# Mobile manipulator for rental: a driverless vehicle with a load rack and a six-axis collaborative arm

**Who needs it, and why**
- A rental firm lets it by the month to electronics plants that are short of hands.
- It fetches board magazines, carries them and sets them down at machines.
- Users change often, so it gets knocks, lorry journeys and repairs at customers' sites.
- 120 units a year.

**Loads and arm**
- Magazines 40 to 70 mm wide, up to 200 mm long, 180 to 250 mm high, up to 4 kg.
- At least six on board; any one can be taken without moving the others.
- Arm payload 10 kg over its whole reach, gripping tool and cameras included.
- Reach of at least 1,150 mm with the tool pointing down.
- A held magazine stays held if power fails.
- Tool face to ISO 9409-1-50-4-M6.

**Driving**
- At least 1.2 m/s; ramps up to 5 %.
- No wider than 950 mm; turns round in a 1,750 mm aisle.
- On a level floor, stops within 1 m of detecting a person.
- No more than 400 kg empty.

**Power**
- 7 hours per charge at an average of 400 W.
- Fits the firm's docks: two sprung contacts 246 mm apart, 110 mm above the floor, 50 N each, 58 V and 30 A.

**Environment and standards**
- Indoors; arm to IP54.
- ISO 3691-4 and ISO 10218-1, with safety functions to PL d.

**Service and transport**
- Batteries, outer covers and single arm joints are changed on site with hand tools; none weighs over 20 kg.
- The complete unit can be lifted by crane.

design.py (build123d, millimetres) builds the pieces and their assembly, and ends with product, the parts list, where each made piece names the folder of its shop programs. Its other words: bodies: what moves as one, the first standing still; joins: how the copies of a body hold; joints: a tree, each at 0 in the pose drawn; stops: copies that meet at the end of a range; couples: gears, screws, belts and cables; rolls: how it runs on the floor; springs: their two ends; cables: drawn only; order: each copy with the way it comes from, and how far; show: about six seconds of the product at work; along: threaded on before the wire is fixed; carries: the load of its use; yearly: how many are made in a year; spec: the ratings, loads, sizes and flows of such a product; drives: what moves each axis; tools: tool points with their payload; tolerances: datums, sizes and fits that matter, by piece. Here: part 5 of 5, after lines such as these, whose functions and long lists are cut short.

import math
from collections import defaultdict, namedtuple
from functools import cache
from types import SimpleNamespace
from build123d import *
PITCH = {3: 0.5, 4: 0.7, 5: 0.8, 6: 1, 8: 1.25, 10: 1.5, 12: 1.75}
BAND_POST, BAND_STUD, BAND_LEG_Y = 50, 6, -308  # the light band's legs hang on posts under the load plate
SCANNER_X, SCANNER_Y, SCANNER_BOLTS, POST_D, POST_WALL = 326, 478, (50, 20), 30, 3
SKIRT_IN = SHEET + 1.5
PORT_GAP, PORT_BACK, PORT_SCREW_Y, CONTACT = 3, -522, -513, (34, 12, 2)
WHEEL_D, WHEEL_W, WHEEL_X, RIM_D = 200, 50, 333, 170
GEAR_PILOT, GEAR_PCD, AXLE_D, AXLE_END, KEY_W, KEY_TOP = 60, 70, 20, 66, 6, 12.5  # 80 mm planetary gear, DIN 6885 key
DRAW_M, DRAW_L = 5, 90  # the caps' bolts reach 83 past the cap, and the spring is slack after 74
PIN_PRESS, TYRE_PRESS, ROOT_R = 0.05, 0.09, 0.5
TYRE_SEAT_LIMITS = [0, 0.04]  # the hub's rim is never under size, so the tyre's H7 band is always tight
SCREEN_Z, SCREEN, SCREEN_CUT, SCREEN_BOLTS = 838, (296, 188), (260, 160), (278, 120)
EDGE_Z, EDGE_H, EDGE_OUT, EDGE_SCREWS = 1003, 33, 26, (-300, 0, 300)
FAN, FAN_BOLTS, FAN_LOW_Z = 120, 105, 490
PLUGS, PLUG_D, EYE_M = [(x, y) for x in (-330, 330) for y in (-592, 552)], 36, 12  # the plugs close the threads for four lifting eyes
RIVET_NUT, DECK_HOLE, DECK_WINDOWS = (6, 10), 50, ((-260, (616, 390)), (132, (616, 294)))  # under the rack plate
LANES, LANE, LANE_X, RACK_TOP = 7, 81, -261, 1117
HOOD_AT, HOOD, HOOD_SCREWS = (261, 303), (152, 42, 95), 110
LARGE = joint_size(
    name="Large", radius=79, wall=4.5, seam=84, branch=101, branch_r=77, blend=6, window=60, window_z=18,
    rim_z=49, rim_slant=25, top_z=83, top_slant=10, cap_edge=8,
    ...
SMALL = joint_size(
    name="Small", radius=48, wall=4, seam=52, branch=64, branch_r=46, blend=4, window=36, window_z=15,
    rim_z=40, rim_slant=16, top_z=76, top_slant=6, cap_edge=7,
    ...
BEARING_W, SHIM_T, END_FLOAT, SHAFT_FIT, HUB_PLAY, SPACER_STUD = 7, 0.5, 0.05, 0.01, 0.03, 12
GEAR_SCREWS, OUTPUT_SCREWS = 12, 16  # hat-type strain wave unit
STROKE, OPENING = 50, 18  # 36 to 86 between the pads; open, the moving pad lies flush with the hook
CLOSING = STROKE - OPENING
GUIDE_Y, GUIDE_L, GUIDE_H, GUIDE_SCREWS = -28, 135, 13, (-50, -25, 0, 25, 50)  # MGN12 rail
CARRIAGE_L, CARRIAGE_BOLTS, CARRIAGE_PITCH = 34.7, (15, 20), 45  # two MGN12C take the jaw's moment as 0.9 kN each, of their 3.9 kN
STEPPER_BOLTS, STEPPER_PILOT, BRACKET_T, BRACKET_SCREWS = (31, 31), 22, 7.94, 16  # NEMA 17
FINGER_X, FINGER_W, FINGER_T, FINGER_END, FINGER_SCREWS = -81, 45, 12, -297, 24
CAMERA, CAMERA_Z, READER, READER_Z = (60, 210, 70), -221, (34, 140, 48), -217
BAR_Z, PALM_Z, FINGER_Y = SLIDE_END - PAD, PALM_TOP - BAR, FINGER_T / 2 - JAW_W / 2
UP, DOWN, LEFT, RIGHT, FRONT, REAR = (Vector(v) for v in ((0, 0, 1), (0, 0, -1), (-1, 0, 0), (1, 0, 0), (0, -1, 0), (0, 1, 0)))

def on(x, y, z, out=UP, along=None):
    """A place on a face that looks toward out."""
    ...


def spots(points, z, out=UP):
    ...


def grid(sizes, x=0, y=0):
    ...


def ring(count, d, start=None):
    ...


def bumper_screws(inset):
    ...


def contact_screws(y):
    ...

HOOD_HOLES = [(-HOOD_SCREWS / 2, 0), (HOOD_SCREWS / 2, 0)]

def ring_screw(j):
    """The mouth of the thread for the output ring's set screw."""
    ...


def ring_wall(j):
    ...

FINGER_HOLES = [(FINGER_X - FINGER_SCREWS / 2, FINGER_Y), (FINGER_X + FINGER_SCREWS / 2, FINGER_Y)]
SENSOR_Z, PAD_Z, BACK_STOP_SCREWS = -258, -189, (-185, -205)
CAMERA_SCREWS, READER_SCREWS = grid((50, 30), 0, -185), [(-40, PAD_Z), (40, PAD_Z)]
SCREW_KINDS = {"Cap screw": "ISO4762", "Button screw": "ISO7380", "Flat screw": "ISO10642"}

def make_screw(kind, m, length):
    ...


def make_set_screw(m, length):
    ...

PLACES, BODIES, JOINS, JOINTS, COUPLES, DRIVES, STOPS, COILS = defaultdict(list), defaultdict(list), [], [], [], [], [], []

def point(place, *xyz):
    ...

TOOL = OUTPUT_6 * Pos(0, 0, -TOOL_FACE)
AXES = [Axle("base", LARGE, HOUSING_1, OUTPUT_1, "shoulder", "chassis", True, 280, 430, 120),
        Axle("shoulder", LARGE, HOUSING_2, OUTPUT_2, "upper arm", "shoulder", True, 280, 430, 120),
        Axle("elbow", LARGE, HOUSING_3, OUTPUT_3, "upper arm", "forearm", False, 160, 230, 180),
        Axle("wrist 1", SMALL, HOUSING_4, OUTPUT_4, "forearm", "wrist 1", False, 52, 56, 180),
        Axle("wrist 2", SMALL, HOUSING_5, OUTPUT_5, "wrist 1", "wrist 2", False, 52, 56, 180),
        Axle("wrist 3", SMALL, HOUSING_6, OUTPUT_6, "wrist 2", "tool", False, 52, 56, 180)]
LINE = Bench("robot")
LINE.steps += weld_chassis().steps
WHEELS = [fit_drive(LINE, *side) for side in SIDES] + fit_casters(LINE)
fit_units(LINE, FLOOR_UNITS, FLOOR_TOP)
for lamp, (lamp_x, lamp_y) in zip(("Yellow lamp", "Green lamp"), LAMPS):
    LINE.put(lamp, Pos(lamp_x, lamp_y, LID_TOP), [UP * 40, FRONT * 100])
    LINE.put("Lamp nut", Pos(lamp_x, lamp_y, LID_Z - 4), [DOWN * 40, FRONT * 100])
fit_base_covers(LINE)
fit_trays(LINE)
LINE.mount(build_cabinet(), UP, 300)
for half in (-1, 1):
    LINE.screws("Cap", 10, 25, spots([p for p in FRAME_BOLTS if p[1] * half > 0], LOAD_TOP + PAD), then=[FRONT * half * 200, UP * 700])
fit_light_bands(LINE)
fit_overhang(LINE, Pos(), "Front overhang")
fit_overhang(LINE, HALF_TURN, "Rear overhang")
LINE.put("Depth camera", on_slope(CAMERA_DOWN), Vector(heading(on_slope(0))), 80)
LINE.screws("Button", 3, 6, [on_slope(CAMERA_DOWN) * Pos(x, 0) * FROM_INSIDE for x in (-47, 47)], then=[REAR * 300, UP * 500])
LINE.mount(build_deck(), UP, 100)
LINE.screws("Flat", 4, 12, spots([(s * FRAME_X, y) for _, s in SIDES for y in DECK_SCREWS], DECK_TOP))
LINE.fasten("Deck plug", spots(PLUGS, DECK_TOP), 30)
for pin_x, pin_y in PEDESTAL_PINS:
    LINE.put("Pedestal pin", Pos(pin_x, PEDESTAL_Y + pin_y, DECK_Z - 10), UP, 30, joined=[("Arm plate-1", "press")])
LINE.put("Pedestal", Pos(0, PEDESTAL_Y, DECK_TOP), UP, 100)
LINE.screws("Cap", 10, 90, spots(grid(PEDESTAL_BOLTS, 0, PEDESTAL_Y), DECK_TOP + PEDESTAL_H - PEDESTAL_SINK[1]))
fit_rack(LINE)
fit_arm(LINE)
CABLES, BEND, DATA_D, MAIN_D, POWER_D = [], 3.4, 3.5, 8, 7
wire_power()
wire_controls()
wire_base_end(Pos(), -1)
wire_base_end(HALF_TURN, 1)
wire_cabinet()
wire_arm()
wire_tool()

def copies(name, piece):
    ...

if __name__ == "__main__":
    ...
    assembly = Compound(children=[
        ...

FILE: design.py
        *copies("Button screw M4x40", make_screw("Button screw", 4, 40)),  # Button screw M4x40
        *copies("Cap screw M3x8", make_screw("Cap screw", 3, 8)),  # Cap screw M3x8
        *copies("Cap screw M3x10", make_screw("Cap screw", 3, 10)),  # Cap screw M3x10
        *copies("Cap screw M3x20", make_screw("Cap screw", 3, 20)),  # Cap screw M3x20
        *copies("Cap screw M3x25", make_screw("Cap screw", 3, 25)),  # Cap screw M3x25
        *copies("Cap screw M3x30", make_screw("Cap screw", 3, 30)),  # Cap screw M3x30
        *copies("Cap screw M4x8", make_screw("Cap screw", 4, 8)),  # Cap screw M4x8
        *copies("Cap screw M4x12", make_screw("Cap screw", 4, 12)),  # Cap screw M4x12
        *copies("Cap screw M4x16", make_screw("Cap screw", 4, 16)),  # Cap screw M4x16
        *copies("Cap screw M5x10", make_screw("Cap screw", 5, 10)),  # Cap screw M5x10
        *copies("Cap screw M5x30", make_screw("Cap screw", 5, 30)),  # Cap screw M5x30
        *copies("Cap screw M5x35", make_screw("Cap screw", 5, 35)),  # Cap screw M5x35
        *copies("Cap screw M5x40", make_screw("Cap screw", 5, 40)),  # Cap screw M5x40
        *copies("Cap screw M5x100", make_screw("Cap screw", 5, 100)),  # Cap screw M5x100
        *copies("Cap screw M6x10", make_screw("Cap screw", 6, 10)),  # Cap screw M6x10
        *copies("Cap screw M6x16", make_screw("Cap screw", 6, 16)),  # Cap screw M6x16
        *copies("Cap screw M6x30", make_screw("Cap screw", 6, 30)),  # Cap screw M6x30
        *copies("Cap screw M8x20", make_screw("Cap screw", 8, 20)),  # Cap screw M8x20
        *copies("Cap screw M8x25", make_screw("Cap screw", 8, 25)),  # Cap screw M8x25
        *copies("Cap screw M10x25", make_screw("Cap screw", 10, 25)),  # Cap screw M10x25
        *copies("Cap screw M10x90", make_screw("Cap screw", 10, 90)),  # Cap screw M10x90
        *copies("Flat screw M3x8", make_screw("Flat screw", 3, 8)),  # Flat screw M3x8
        *copies("Flat screw M3x12", make_screw("Flat screw", 3, 12)),  # Flat screw M3x12
        *copies("Flat screw M3x35", make_screw("Flat screw", 3, 35)),  # Flat screw M3x35
        *copies("Flat screw M4x10", make_screw("Flat screw", 4, 10)),  # Flat screw M4x10
        *copies("Flat screw M4x12", make_screw("Flat screw", 4, 12)),  # Flat screw M4x12
        *copies("Flat screw M4x25", make_screw("Flat screw", 4, 25)),  # Flat screw M4x25
        *copies("Flat screw M4x40", make_screw("Flat screw", 4, 40)),  # Flat screw M4x40
        *copies("Flat screw M5x16", make_screw("Flat screw", 5, 16)),  # Flat screw M5x16
        *copies("Flat screw M5x20", make_screw("Flat screw", 5, 20)),  # Flat screw M5x20
        *copies("Flat screw M5x25", make_screw("Flat screw", 5, 25)),  # Flat screw M5x25
        *copies("Flat screw M5x30", make_screw("Flat screw", 5, 30)),  # Flat screw M5x30
        *copies("Flat screw M6x20", make_screw("Flat screw", 6, 20)),  # Flat screw M6x20
        *copies("Flat screw M6x25", make_screw("Flat screw", 6, 25)),  # Flat screw M6x25
        *copies("Set screw M3x6", make_set_screw(3, 6)),  # Set screw M3x6
    ])

STEEL, SHEET_STEEL, ALLOY_STEEL, STAINLESS = "mild steel S235", "steel DC01", "alloy steel 42CrMo4", "stainless steel 304"
ALUMINIUM, SHEET_ALUMINIUM, CAST_ALUMINIUM = "aluminium 6061-T6", "aluminium 5052-H32", "aluminium A356"
WHITE, BLACK, DARK, SILVER, BLUE, BRIGHT = "#ececec paint", "#1a1a1c paint", "#47484a paint", "#b9bcc2 paint", "#5aa0dc plastic", "#e4e5e7 paint"
GREY, ANODISED, POLISHED, ZINC, BLACK_PLASTIC, GREY_PLASTIC = "#909396 paint", "aluminium", "polished aluminium", "zinc steel", "black plastic", "light grey plastic"
WHEEL_DRIVE = "servo gearmotor 48 V 750 W 2.4 N m 3000 rpm with 20:1 planetary gearbox, encoder, second sin/cos safety encoder and 24 V spring brake"
CASTER = "swivel castor 100 x 32, polyurethane, 128 high, 150 kg"
DOOR_LATCH = "flush quarter-turn cam latch 36 x 114 with sprung detent and adjustable grip"
SCREEN_UNIT = "touchscreen panel 11.6 inch 24 V 12 W"
LARGE_MOTOR = "frameless brushless motor 104 x 36, 48 V 900 W, 3.6 N m at 22.5 A rated, 5.6 N m at 35 A peak, 3050 rpm"
SMALL_MOTOR = "frameless brushless motor 60 x 22, 48 V 220 W, 0.7 N m at 5 A rated, 1.5 N m at 10.7 A peak, 3050 rpm"
LARGE_GEAR = "strain wave reducer size 32, 100:1, hat type, 281 N m mean and 433 N m peak, with crossed roller output bearing"
SMALL_GEAR = "strain wave reducer size 20, 100:1, hat type, with crossed roller output bearing"
LARGE_BRAKE, SMALL_BRAKE = "spring-applied disc brake 6 N m, 48 V 12 W, disc floating on a double-D hub", "spring-applied disc brake 0.8 N m, 48 V 4 W, disc floating on a double-D hub"
GUIDE = "miniature linear guide MGN12, 135 long, with two MGN12C blocks"
ACTUATOR = "NEMA 17 stepper motor 48 V 2 A, 0.45 N m holding and 0.28 N m at 1400 rpm, with lead screw Tr8 x 1.5, 400 N thrust bearing, flanged nut and encoder"
WRIST_CAMERA, CODE_READER = "3D camera 24 V 12 W, Ethernet", "code reader with lamp 24 V 4 W"
LARGE_STEADY, SMALL_STEADY = "flanged ball bearing F6702-2RS 15 x 21 x 4", "flanged ball bearing F6701-2RS 12 x 18 x 4"
CHARGE_PAD = "charging contact 60 V 40 A in an insulating block with two brass inserts M4"


def made(folder, material, finish):
    return {"folder": folder, "material": material, "finish": finish}


def bought(name, finish, material, grams, **more):
    return {"bought": name, "finish": finish, "material": material, "grams": grams, **more}


def inside(m, places, depth, pitch=None):
    return [{"male": False, "d": m, "pitch": pitch or PITCH[m], "from": point(place, 0, 0, 0), "to": point(place, 0, 0, -depth)} for place in places]


def outside(m, pitch, length):
    return [{"male": True, "d": m, "pitch": pitch, "from": [0, 0, 0], "to": [0, 0, -length]}]


def output_threads(j):
    return inside(j.gear_m, spots(ring(OUTPUT_SCREWS, j.output_pcd, 0), j.race_z, DOWN), j.race_w - 3)


def spacer(m, height, stud):
    return bought(f"hex spacer M{m} x {height:g}, male and female", "nickel", "brass", round(0.021 * m * m * (height + stud / 3), 1), threads=outside(m, PITCH[m], stud) + inside(m, [on(0, 0, height)], 6.5))


def arm(*angles):
    return {axis.name: angle for axis, angle in zip(AXES, angles)}


CAMERA_THREADS = [thread for m, way, depth, screws in ((5, LEFT, 12, CAMERA_SCREWS), (4, RIGHT, 9, READER_SCREWS))
                  for thread in inside(m, [on(way.X * CAMERA[0] / 2, y, z - CAMERA_Z, way) for y, z in screws], depth)]

product = {
    "name": "Mobile manipulator with a six-axis collaborative arm",
    "yearly": 120,
    "pieces": {
        "Floor plate": made("floor_plate", STEEL, BLACK),
        "Web": made("web", STEEL, BLACK),
        "End wall": made("end_wall", STEEL, BLACK),
        "Bulkhead": made("bulkhead", STEEL, BLACK),
        "Caster shelf": made("caster_shelf", STEEL, BLACK),
        "Chassis lid": made("chassis_lid", STEEL, BLACK),
        "Core side": made("core_side", STEEL, BLACK),
        "Core end": made("core_end", STEEL, BLACK),
        "Corner post": made("corner_post", STEEL, BLACK),
        "Load plate": made("load_plate", STEEL, BLACK),
        "Weld nut": bought("DIN 929 weld nut M10", "steel", "steel", 10, threads=inside(10, [on(0, 0, 8)], 9.15)),
        "Swing arm": made("swing_arm", "structural steel S355", ZINC),
        "Pivot pin": made("pivot_pin", ALLOY_STEEL, "steel"),
        "Pivot block": made("pivot_block", ALUMINIUM, ANODISED),
        "Bush": bought("flanged bronze bush 20 x 24 x 20", "bronze", "sintered bronze", 25),
        "Spring": made("spring", "spring steel", "blackened steel"),
        "Spring cap": made("spring_cap", ALUMINIUM, BLACK),
        "Draw bolt": {"bought": f"ISO4017 M{DRAW_M}x{DRAW_L}"},
        "Gearmotor": bought(WHEEL_DRIVE, BLACK, "steel", 5200, threads=inside(6, spots(ring(4, GEAR_PCD), 0), 18)),
        "Gearmotor shaft": bought(WHEEL_DRIVE, "steel", "steel", 500, threads=inside(6, [on(0, 0, AXLE_END - 1)], 16)),
        "Wheel hub": made("wheel_hub", ALUMINIUM, ANODISED),
        "Tyre": bought("press-on polyurethane tyre 200 x 47, bore 170 H7, on a steel band", "black rubber", "polyurethane", 750),
        "End washer": bought("shaft end washer 6.6 x 32 x 3", ZINC, "steel", 18),
        "Caster plate": bought(CASTER, ZINC, "steel", 400),
        "Caster fork": bought(CASTER, ZINC, "steel", 450),
        "Caster wheel": bought(CASTER, "black rubber", "polyurethane", 380),
        "Battery": bought("LiFePO4 battery 48 V 35 Ah with handle, plug, 60 A fuse, management board, protection and thermistors", "#27466e paint", "aluminium", 19300),
        "Battery pad": bought("self-adhesive foam pad 30 x 20 x 5", "black foam", "foam", 1),
        "Wheel driver": bought("servo drive 48 V 20 A, 60 A peak, with 24 V logic supply, two-channel safe torque off, safe brake control and brake release input", DARK, "aluminium", 700),
        "Charge relay": bought("charge relay 80 V 50 A, coil 24 V", BLACK_PLASTIC, "aluminium", 250),
        "Inertial unit": bought("inertial measuring unit 24 V 1 W, CAN", DARK, "aluminium", 60),
        "Arm controller": bought("arm controller 48 V DC, 350 W typical, 1500 W peak, with 24 V logic supply, two-channel safety board, brake chopper, brake release and a 15 A time-lag fuse for the arm", "light grey paint", "aluminium", 4500),
        "Computer": bought("fanless navigation and vision computer 24 V 60 W", DARK, "aluminium", 3000),
        "Safety controller": bought("two-channel safety controller 24 V 10 W, Ethernet, DIN rail clip", "yellow plastic", "PA6", 500),
        "Speed monitor": bought("safe speed monitor module for two sin/cos encoders 24 V 3 W, with SS1, SOS and SLS, PL d, DIN rail clip", "yellow plastic", "PA6", 130),
        "Network switch": bought("eight-port Ethernet switch 24 V 8 W with 30 W of PoE and a wireless client, DIN rail clip", GREY_PLASTIC, "PA6", 500),
        "IO module": bought("Ethernet I/O module 24 V 3 W, 16 inputs, 16 outputs of 2 A, CAN, DIN rail clip", GREY_PLASTIC, "PA6", 250),
        "Converter": bought("DC-DC converter 48 V to 24 V 20 A with remote on input, DIN rail clip", GREY_PLASTIC, "PA6", 950),
        "Terminal block": bought("fused terminal block 24 V 20 A, DIN rail clip", GREY_PLASTIC, "PA6", 200),
        "Precharge relay": bought("two-pole precharge relay 80 V 16 A with 4.7 ohm 25 W resistor, forcibly guided contacts, coil 24 V, DIN rail clip", GREY_PLASTIC, "PA6", 180),
        "Contactor": bought("safety contactor 80 V 100 A, coil 24 V, DIN rail clip", GREY_PLASTIC, "PA6", 450),
        "Fuse block": bought("fuse block 80 V with 100 A, 40 A, 16 A and three 32 A fuses, DIN rail clip", BLACK_PLASTIC, "PA6", 450),
        "Isolator": bought("two-pole isolating switch 80 V 100 A, DIN rail clip", GREY_PLASTIC, "PA6", 250),
        "Computer plate": made("computer_plate", SHEET_ALUMINIUM, "aluminium"),
        "Battery hatch": made("battery_hatch", SHEET_ALUMINIUM, "aluminium"),
        "Rail plate": made("rail_plate", SHEET_ALUMINIUM, "aluminium"),
        "Controller plate": made("controller_plate", SHEET_ALUMINIUM, "aluminium"),
        "Edge trim": bought("clip-on edge trim for 4 to 5 mm plate, 480 long", BLACK_PLASTIC, "PVC", 30),
        "Lead grommet": bought("rubber cable bush for a 6 mm hole", "black rubber", "rubber EPDM", 0.2),
        "Deck grommet": bought("rubber cable bush for a 50 mm hole", "black rubber", "rubber EPDM", 5),
        "Sensor grommet": bought("rubber cable bush for a 20 mm hole", "black rubber", "rubber EPDM", 2),
        "Flange grommet": bought("rubber cable bush for a 16 mm hole", "black rubber", "rubber EPDM", 1),
        "Drum grommet": bought("rubber cable bush for a 10 mm hole", "black rubber", "rubber EPDM", 0.5),
        "Rivet nut": bought("flush rivet nut M4 for a 6 mm hole", ZINC, "steel", 1.3, threads=inside(4, [on(0, 0, 0)], RIVET_NUT[1])),
        "DIN rail": bought("DIN rail 35 x 7.5 x 640, EN 60715", ZINC, "steel", 220),
        "Scanner": bought("safety laser scanner 270 degrees 24 V 6 W, Ethernet", "#26282c plastic", "PC", 650, threads=inside(4, spots(grid(SCANNER_BOLTS), 0), 9)),
        "Floor sensor": bought("time-of-flight floor sensor 24 V 2 W", "#303236 plastic", "PC", 150),
        "Contact block": bought(CHARGE_PAD, BLACK_PLASTIC, "PA6", 50, threads=inside(4, contact_screws(PORT_BACK), 9)),
        "Contact bracket": made("contact_bracket", STEEL, ZINC),
        "Charging contact": bought(CHARGE_PAD, "copper", "copper", 20),
        "Corner sensor": bought("self-adhesive ultrasonic sensor 24 V 1 W", BLACK_PLASTIC, "ABS", 25),
        "Yellow lamp": bought("pilot lamp 16 mm, yellow, 24 V", "#d8d020 plastic", "PC", 15, threads=outside(16, 1, 14)),
        "Green lamp": bought("pilot lamp 16 mm, green, 24 V", "#20c060 plastic", "PC", 15, threads=outside(16, 1, 14)),
        "Lamp nut": bought("panel nut M16 x 1", BLACK_PLASTIC, "PA6", 2, threads=inside(16, [on(0, 0, 4)], 4, 1)),
        "End cover": made("end_cover", SHEET_STEEL, WHITE),
        "Side cover": made("side_cover", SHEET_STEEL, WHITE),
        "Skirt": made("skirt", SHEET_STEEL, BLACK),
        "Clinch nut": {"bought": "CLINCH M4"},
        "Bumper": bought("rubber safety edge 36 x 24 on an aluminium carrier, bent to shape, 24 V", "black rubber", "rubber EPDM", 900, threads=inside(4, bumper_screws(SKIRT_IN), 9)),
        "Stop cup": made("stop_cup", "PA12", "#b4b6b8 paint"),
        "Stop button": bought("emergency stop button 22 mm, two contacts 24 V 3 A", "#d01820 plastic", "PA6", 60, threads=outside(22, 1.5, 14)),
        "Green button": bought("lit push button 22 mm, green, 24 V", "#2a9a20 plastic", "PA6", 50, threads=outside(22, 1.5, 14)),
        "Deck plug": bought("blanking screw M12 x 18 with a flat head of 36", "chrome", "stainless steel 304", 40, threads=outside(EYE_M, PITCH[EYE_M], 18)),
        "Antenna": bought("low puck antenna 2.4 and 5 GHz, 22 mm stud", "#55585c plastic", "ABS", 30, threads=outside(22, 1.5, 14)),
        "Charging socket": bought("two-pole charging socket 60 V 30 A with cap, 22 mm", BLACK_PLASTIC, "PA6", 60, threads=outside(22, 1.5, 14)),
        "Key switch": bought("key switch 22 mm, 60 V 2 A", "chrome", "PA6", 60, threads=outside(22, 1.5, 14)),
        "Release button": bought("hold-to-run push button 22 mm, two contacts 24 V 3 A", "#2050b0 plastic", "PA6", 50, threads=outside(22, 1.5, 14)),
        "Buzzer": bought("panel buzzer 22 mm, 24 V 0.5 W", BLACK_PLASTIC, "PA6", 25, threads=outside(22, 1.5, 14)),
        "Panel nut": bought("panel nut M22 x 1.5", BLACK_PLASTIC, "PA6", 3, threads=inside(22, [on(0, 0, 4)], 4, 1.5)),
        "Band end": made("band_end", SHEET_STEEL, BLACK),
        "Band post": spacer(4, BAND_POST, BAND_STUD),
        "Band side": made("band_side", SHEET_STEEL, DARK),
        "Light lens": made("light_lens", "acrylic", "#8ff5f0 plastic"),
        "LED strip": bought("self-adhesive LED strip 12 mm, 24 V 4 W", "white plastic", "silicone", 12),
        "Long rail": made("long_rail", STEEL, WHITE),
        "Frame post": made("frame_post", STEEL, WHITE),
        "Frame foot": made("frame_foot", STEEL, WHITE),
        "Cross rail": made("cross_rail", STEEL, WHITE),
        "Arm plate": made("arm_plate", STEEL, WHITE),
        "Lifting lug": made("lifting_lug", STEEL, WHITE),
        "Hinge lug": made("hinge_lug", STEEL, WHITE),
        "Keeper": made("keeper", STEEL, WHITE),
        "Panel bar": made("panel_bar", STEEL, WHITE),
        "Left panel": made("left_panel", SHEET_STEEL, WHITE),
        "Right panel": made("right_panel", SHEET_STEEL, WHITE),
        "Front panel": made("front_panel", SHEET_STEEL, WHITE),
        "Rear panel": made("rear_panel", SHEET_STEEL, WHITE),
        "Front overhang": made("front_overhang", SHEET_STEEL, WHITE),
        "Rear overhang": made("rear_overhang", SHEET_STEEL, WHITE),
        "Door": made("door", SHEET_STEEL, WHITE),
        "Latch": bought(DOOR_LATCH, BLACK_PLASTIC, "zinc", 180),
        "Latch cam": bought(DOOR_LATCH, "chrome", "steel", 50),
        "Clinch stud": {"bought": "STUD M4x10"},
        "Nut M4": {"bought": "ISO4032 M4"},
        "Hinge pin": bought("spring pin ISO 8752 5 x 12", "steel", "spring steel", 1.2),
        "Fan": bought("filter fan 120 mm 24 V 4 W with finger guard", BLACK_PLASTIC, "PBT-GF30", 180, threads=inside(4, spots(grid((FAN_BOLTS, FAN_BOLTS)), 0), 9)),
        "Safety edge": bought("rubber safety edge 33 x 26 x 818 on an aluminium carrier, 24 V", "black rubber", "rubber EPDM", 500, threads=inside(4, spots([(x, 0) for x in EDGE_SCREWS], 0, DOWN), 9)),
        "Touchscreen": bought(SCREEN_UNIT, BLACK_PLASTIC, "ABS", 1100, threads=inside(4, spots(grid(SCREEN_BOLTS), 0, DOWN), 5.5)),
        "Screen glass": bought(SCREEN_UNIT, "#6f9fd8 plastic", "glass", 100),
        "Depth camera": bought("depth camera 5 W, power over Ethernet", BLACK_PLASTIC, "aluminium", 220, threads=inside(3, spots([(-47, 0), (47, 0)], 0, DOWN), 5.3)),
        "Deck": made("deck", SHEET_ALUMINIUM, GREY),
        "Rack plate": made("rack_plate", SHEET_ALUMINIUM, GREY),
        "Divider": made("divider", SHEET_ALUMINIUM, GREY),
        "End divider": made("end_divider", SHEET_ALUMINIUM, GREY),
        "Rack bar": made("rack_bar", "aluminium 6063-T6", GREY),
        "Rack fence": made("rack_fence", STAINLESS, "stainless steel"),
        "Sensor hood": made("sensor_hood", STAINLESS, "stainless steel"),
        "Rack sensor": bought("laser profile sensor for the lanes 5 W, power over Ethernet", BLACK_PLASTIC, "aluminium", 600, threads=inside(4, spots(HOOD_HOLES, 0, DOWN) + spots(HOOD_HOLES, HOOD[2]), 9)),
        "Pedestal": made("pedestal", ALUMINIUM, BLACK),
        "Pedestal pin": {"bought": "ISO2338 8x24"},
        "Foot": made("foot", ALUMINIUM, BLACK),
        "Foot pin": {"bought": "ISO2338 8x20"},
        "Foot plug": bought("M12 service plug with strain relief", "#3a3c40 plastic", "PA6", 25, threads=outside(12, 1, 7)),
        "Key pin": {"bought": "ISO2338 4x10"},
        "Heat pad": bought("self-adhesive thermal gap pad 14 x 24 x 3.5, 6 W/mK", "#8090a8 rubber", "silicone", 3.5),
        "Large housing": made("large_housing", CAST_ALUMINIUM, SILVER),
        "Large cap": made("large_cap", "PC-ABS", BLUE),
        "Large gasket": made("large_gasket", "foam", "dark grey foam"),

        "Large tube flange": made("large_tube_flange", ALUMINIUM, SILVER),
        "Large output flange": made("large_output_flange", ALUMINIUM, ANODISED),
        "Large motor case": made("large_motor_case", ALUMINIUM, ANODISED),
        "Large rear plate": made("large_rear_plate", ALUMINIUM, ANODISED),
        "Large rotor shaft": made("large_rotor_shaft", ALLOY_STEEL, "steel"),
        "Large cable guard": made("large_cable_guard", STAINLESS, "stainless steel"),
        "Large guard shield": made("large_guard_shield", ALUMINIUM, "aluminium"),
        "Large guard bearing outer": bought(LARGE_STEADY, "steel", "steel", 2.4),
        "Large guard bearing inner": bought(LARGE_STEADY, "steel", "steel", 1.5),
        "Large guard liner": bought("PTFE cable bush with a rounded lip for a 13 mm bore", "white plastic", "PTFE", 0.6),
        "Large driver board": made("large_driver_board", "FR4", "green"),
        "Large seam band": bought("flat ring seal 150.8 x 15 x 2", "#b4b7bc rubber", "rubber NBR", 17),
        "Large O-ring": bought("O-ring 138 x 2 NBR", "black rubber", "rubber NBR", 2),
        "Large shaft seal": bought("radial shaft seal 25 x 33 x 4", "black rubber", "rubber FKM", 3),
        "Large bearing outer": {"bought": "BEARING 6805"},
        "Large bearing inner": {"bought": "BEARING 6805"},
        "Large bearing shim": bought("bearing shim 33 x 36.8 x 0.5", "steel", "spring steel", 0.8),
        "Large circlip": bought("circlip DIN 471 23 x 1.2", "blackened steel", "spring steel", 1.9),
        "Large felt ring": bought("felt ring 16 x 25 x 1.3", "light grey felt", "felt", 0.2),
        "Large lid plug": bought("push-in screw cover 9.4 x 4", BLUE, "silicone", 0.3),
        "Large stator": bought(LARGE_MOTOR, "copper", "electrical steel", 1050),
        "Large rotor": bought(LARGE_MOTOR, "steel", "steel", 330),
        "Large flexspline": bought(LARGE_GEAR, "steel", "steel", 260),
        "Large wave generator": bought(LARGE_GEAR, "steel", "steel", 400),
        "Large circular spline": bought(LARGE_GEAR, "steel", "steel", 510),
        "Large output bearing outer": bought(LARGE_GEAR, "steel", "steel", 810),
        "Large output bearing inner": bought(LARGE_GEAR, "steel", "steel", 790, threads=output_threads(LARGE)),
        "Large brake": bought(LARGE_BRAKE, "blackened steel", "steel", 450),
        "Large brake disc": bought(LARGE_BRAKE, "steel", "steel", 70),
        "Large encoder head": bought("dual magnetic encoder read head in an aluminium ring 84 x 13, two separate channels of 3.3 V", "aluminium", "aluminium", 100),
        "Large motor encoder ring": bought("magnetic encoder ring 23 x 36, double-D bore", "blackened steel", "steel", 12),
        "Large output encoder ring": bought("absolute magnetic encoder ring 15 x 36", "blackened steel", "steel", 38, threads=inside(3, [ring_screw(LARGE)], ring_wall(LARGE))),
        "Large spacer": spacer(LARGE.m, LARGE.spacer, SPACER_STUD),
        "Large top spacer": spacer(LARGE.m, LARGE.top_spacer, 7),
        "Small housing": made("small_housing", CAST_ALUMINIUM, SILVER),
        "Small cap": made("small_cap", "PC-ABS", BLUE),
        "Small gasket": made("small_gasket", "foam", "dark grey foam"),
        "Small tube flange": made("small_tube_flange", ALUMINIUM, SILVER),
        "Small output flange": made("small_output_flange", ALUMINIUM, ANODISED),
        "Small motor case": made("small_motor_case", ALUMINIUM, ANODISED),
        "Small rear plate": made("small_rear_plate", ALUMINIUM, ANODISED),
        "Small rotor shaft": made("small_rotor_shaft", ALLOY_STEEL, "steel"),
        "Small cable guard": made("small_cable_guard", STAINLESS, "stainless steel"),
        "Small guard shield": made("small_guard_shield", ALUMINIUM, "aluminium"),
        "Small guard bearing outer": bought(SMALL_STEADY, "steel", "steel", 2),
        "Small guard bearing inner": bought(SMALL_STEADY, "steel", "steel", 1.2),
        "Small guard liner": bought("PTFE cable bush with a rounded lip for a 10 mm bore", "white plastic", "PTFE", 0.6),
        "Small driver board": made("small_driver_board", "FR4", "green"),
        "Small seam band": bought("flat ring seal 90 x 11 x 2", "#b4b7bc rubber", "rubber NBR", 8),
        "Small O-ring": bought("O-ring 87 x 1.5 NBR", "black rubber", "rubber NBR", 1),
        "Small shaft seal": bought("radial shaft seal 20 x 28 x 4", "black rubber", "rubber FKM", 2),
        "Small bearing outer": {"bought": "BEARING 6804"},
        "Small bearing inner": {"bought": "BEARING 6804"},
        "Small bearing shim": bought("bearing shim 28 x 31.8 x 0.5", "steel", "spring steel", 0.8),
        "Small circlip": bought("circlip DIN 471 18 x 1.2", "blackened steel", "spring steel", 1.1),
        "Small felt ring": bought("felt ring 13 x 20 x 1.3", "light grey felt", "felt", 0.2),
        "Small lid plug": bought("push-in screw cover 7.4 x 4", BLUE, "silicone", 0.3),
        "Small stator": bought(SMALL_MOTOR, "copper", "electrical steel", 210),
        "Small rotor": bought(SMALL_MOTOR, "steel", "steel", 55),
        "Small flexspline": bought(SMALL_GEAR, "steel", "steel", 70),
        "Small wave generator": bought(SMALL_GEAR, "steel", "steel", 100),
        "Small circular spline": bought(SMALL_GEAR, "steel", "steel", 150),
        "Small output bearing outer": bought(SMALL_GEAR, "steel", "steel", 220),
        "Small output bearing inner": bought(SMALL_GEAR, "steel", "steel", 210, threads=output_threads(SMALL)),
        "Small brake": bought(SMALL_BRAKE, "blackened steel", "steel", 110),
        "Small brake disc": bought(SMALL_BRAKE, "steel", "steel", 20),
        "Small encoder head": bought("dual magnetic encoder read head in an aluminium ring 54 x 13, two separate channels of 3.3 V", "aluminium", "aluminium", 35),
        "Small motor encoder ring": bought("magnetic encoder ring 18 x 31, double-D bore", "blackened steel", "steel", 10),
        "Small output encoder ring": bought("absolute magnetic encoder ring 12 x 31", "blackened steel", "steel", 29, threads=inside(3, [ring_screw(SMALL)], ring_wall(SMALL))),
        "Small spacer": spacer(SMALL.m, SMALL.spacer, SPACER_STUD),
        "Small top spacer": spacer(SMALL.m, SMALL.top_spacer, 7),
        "Upper tube": made("upper_tube", "aluminium 6063-T6", SILVER),
        "Forearm tube": made("forearm_tube", "aluminium 6063-T6", SILVER),
        "Elbow": made("elbow", CAST_ALUMINIUM, SILVER),
        "Tool flange": made("tool_flange", ALUMINIUM, SILVER),
        "Tool socket": bought("M8 tool socket, 8 pins, 24 V", "nickel", "brass", 5, threads=outside(8, 1, 7)),
        "Tool pin": {"bought": "ISO2338 6x12"},
        "Drum lid": made("drum_lid", ALUMINIUM, POLISHED),
        "Drum": made("drum", "aluminium 6063-T6", POLISHED),
        "Drum floor": made("drum_floor", ALUMINIUM, POLISHED),
        "Pillar": made("pillar", ALUMINIUM, POLISHED),
        "Guide rail": bought(GUIDE, "steel", "steel", 88),
        "Guide block": bought(GUIDE, "steel", "steel", 34, threads=inside(3, spots(grid(CARRIAGE_BOLTS), GUIDE_H), 3.5)),
        "Slide": made("slide", ALUMINIUM, ANODISED),
        "Slide leg": made("slide_leg", ALUMINIUM, ANODISED),
        "Stepper": bought(ACTUATOR, BLACK, "steel", 300, threads=inside(3, spots(grid(STEPPER_BOLTS), 0), 5)),
        "Lead screw": bought(ACTUATOR, "steel", "steel", 80),
        "Lead nut": bought(ACTUATOR, "bronze", "bronze", 18),
        "Tool converter": bought("chassis-mount DC-DC converter 48 V to 24 V 2 A, 76 x 32 x 21, metal base", DARK, "aluminium", 70),
        "Gripper driver": bought("closed-loop stepper driver 48 V 3 A with CAN, 24 V inputs and outputs, 60 x 36 x 16, metal base", DARK, "aluminium", 50),
        "Tool switch": bought("embedded three-port Ethernet switch 24 V 1 W with passive PoE, 46 x 34 x 14, metal base", DARK, "aluminium", 25),
        "Motor bracket": made("motor_bracket", ALUMINIUM, ANODISED),
        "Jaw pad": made("jaw_pad", "rubber NBR", "#9a9ca0 rubber"),
        "Back stop": made("back_stop", ALUMINIUM, BRIGHT),
        "Slide bar": made("slide_bar", ALUMINIUM, BRIGHT),
        "Palm": made("palm", ALUMINIUM, BRIGHT),
        "Finger": made("finger", ALUMINIUM, BRIGHT),
        "Hook": made("hook", ALUMINIUM, BRIGHT),
        "Moving jaw": made("moving_jaw", ALUMINIUM, BRIGHT),
        "Fixed jaw": made("fixed_jaw", ALUMINIUM, BRIGHT),
        "Hook pad": made("hook_pad", "rubber NBR", "#2a2e40 rubber"),
        "Finger sensor": bought("load presence sensor bar 24 V 1 W", "#4a5560 plastic", "PC", 90, threads=inside(4, [on(x, FINGER_Y + FINGER_T / 2, SENSOR_Z, FRONT) for x, _ in FINGER_HOLES], 10)),
        "Wrist camera": bought(WRIST_CAMERA, WHITE, "aluminium", 620, threads=CAMERA_THREADS),
        "Camera window": bought(WRIST_CAMERA, BLACK_PLASTIC, "glass", 20),
        "Code reader": bought(CODE_READER, WHITE, "aluminium", 190),
        "Reader window": bought(CODE_READER, BLACK_PLASTIC, "glass", 10),
        "Set screw M3x6": {"bought": "ISO4026 M3x6"},
        **{name: {"bought": f"{SCREW_KINDS[name.rpartition(' ')[0]]} {name.split()[-1]}"} for name in PLACES if name.rpartition(" ")[0] in SCREW_KINDS}},
    "bodies": dict(BODIES),
    # Each rotor's shim is picked for its end float. Every screw in the arm, the gripper and the running gear has thread locker.
    "joins": JOINS,
    # Each arm joint turns 360 degrees each way. Inside that, the controller keeps the arm off the cabinet, and the drum off wrist 1,
    # and bars poses in which 10 kg would load the shoulder past 280 N m.
    "joints": JOINTS,
    "stops": STOPS,
    "couples": COUPLES,
    "springs": COILS,
    "drives": DRIVES,
    "tools": [{"on": "Tool flange-1", "at": point(TOOL, 0, 0, 0), "payload_kg": 10}],
    "carries": [{"on": [f"Divider-{k + 1}" for k in range(LANES)], "newtons": 350}],
    "rolls": {"along": [0, -1, 0], "wheels": WHEELS},
    # Rails. 48 V, 100 A: two batteries in parallel (LiFePO4, 35 Ah and a 60 A fuse each, 10 mm2) - 100 A fuse - isolator - two contactors in series, in 16 mm2;
    #   then a 32 A fuse and 4 mm2 each to the two wheel drivers and the arm controller. The precharge relay bridges both poles of the second contactor,
    #   the plus through 4.7 ohm: 10 A at first, and after 0.2 s the 3.5 mF of the DC links stand within 3 V of the battery, and the contactor closes.
    #   All is under 60 V, so nothing is earthed.
    #   24 V, 20 A, ahead of the contactors: isolator - 16 A fuse - converter, which the key switch turns on - fused terminal block - safety controller,
    #   I/O module, network switch, computer, inertial unit, fans, and the logic and brake supply of the arm controller and both wheel drivers.
    #   Charging, 58 V, 30 A: the two rear contacts - charge relay - 40 A fuse - the battery side of the main fuse. An output of the I/O module closes
    #   the relay only in the dock, so the contacts are dead elsewhere. A flat battery is charged by the socket at the rear, through the same fuse.
    #   Arm bus, 48 V, 15 A and 30 A peak: arm controller with brake chopper - 15 A time-lag fuse - six driver boards in a chain - tool converter and gripper driver, by a red and
    #   a black core (2.5 mm2, past the elbow 1.5 mm2, 200 C insulation) and a blue data cable.
    #   The wrists' leads come crimped and tested; their bare contacts go up through the guard, and then click into the Mega-Fit housing.
    #   On each board 10 V, and 3.3 V for each channel, from its own converters; in the tool 24 V, 2 A from the tool converter.
    # Wheels: each motor by an orange cable, its encoder and brake by a grey one, from its servo drive (20 A, 60 A peak); CAN from the computer.
    #   Each motor's safety encoder has a grey cable of its own to the speed monitor, which has its supply and bus from the safety controller.
    # Arm joints: motor (black, three phases; 35 A peak in the large joints, with two 1.5 mm2 leads and two 23 A contacts a phase; 6 A at the gear's peak in 0.5 mm2 in the small),
    #   brake (red) and both encoders (grey) plug into the joint's own board. Each board has two channels: the controller with the motor's encoder, and a monitor
    #   with the output's. Either can take the torque off, close the brake and pull down the safety line in the data cable. With that line low all six bridges
    #   lose their gate supply, and the arm controller's safety board has the safety controller drop the contactors.
    # Tool: the gripper driver has the stepper (2 A), its encoder, the finger sensor and the M8 socket; the tool switch feeds camera and code reader.
    # Safety controller: three stop buttons, three start buttons, the release button, two bumpers, two safety edges and two scanners, each by a grey cable.
    #   The wheels' speed chooses the scanners' field: 1.2 m at 1.2 m/s, for 0.2 s of reaction and 0.65 m of braking at 1.1 m/s2. A broken field starts a ramp that
    #   the speed monitor watches. If a wheel is over the ramp, over its speed limit or moves at standstill, the safety controller drops the torque-off inputs
    #   and the brakes close, whatever the computer or CAN do. The arm stands still under both its channels.
    #   Stop buttons, bumpers and edges ramp the drives down; then the brakes close, and both contactors and the torque-off inputs drop.
    #   While the release button is held, the wheels' brakes, or that of the arm joint chosen on the screen, open from the 24 V rail
    #   (for the arm through a 48 V, 1 A step-up in its controller, which raises the safety line for it), with the contactors open.
    # I/O module: reads four corner sensors, two floor sensors and both batteries; switches two lamps, four light strips, the buzzer and the charge relay.
    # Network switch: computer, arm controller, safety controller, I/O module, both scanners and two antennas; it powers the depth camera and
    #   the rack sensor. The touchscreen hangs on the computer.
    # The looms are tied to the frame and the core every 150 mm; the ties are left out
    "cables": CABLES,
    "order": LINE.steps,
    "show": [
        {"move": {"roll": 500}, "seconds": 1.2},
        {"move": arm(-26, -10, -5, -10, -26, 35) | {"gripper": OPENING}, "seconds": 0.9},
        {"move": arm(-23, -18, 1, -4, -17, 33), "seconds": 0.5},
        {"move": {"gripper": -CLOSING}, "seconds": 1.5},
        {"move": arm(-26, -10, -5, -10, -26, 35), "seconds": 0.5},
        {"move": arm(65, -36, -36, -42, -4, -56), "seconds": 1.4},
        {"move": {"gripper": 0}, "seconds": 1},
        {"move": arm(0, 0, 0, 0, 0, 0), "seconds": 1.2}],
    "tolerances": {"Wheel hub": {"general": "ISO 2768-mK", "features": [{"at": [(RIM_D + TYRE_PRESS) / 2, 0, WHEEL_W / 2], "size": TYRE_SEAT_LIMITS, "ra": 0.8}]}},
    "spec": {"grams": 347000, "volts": 48, "watts": 400, "run_hours": 7}}
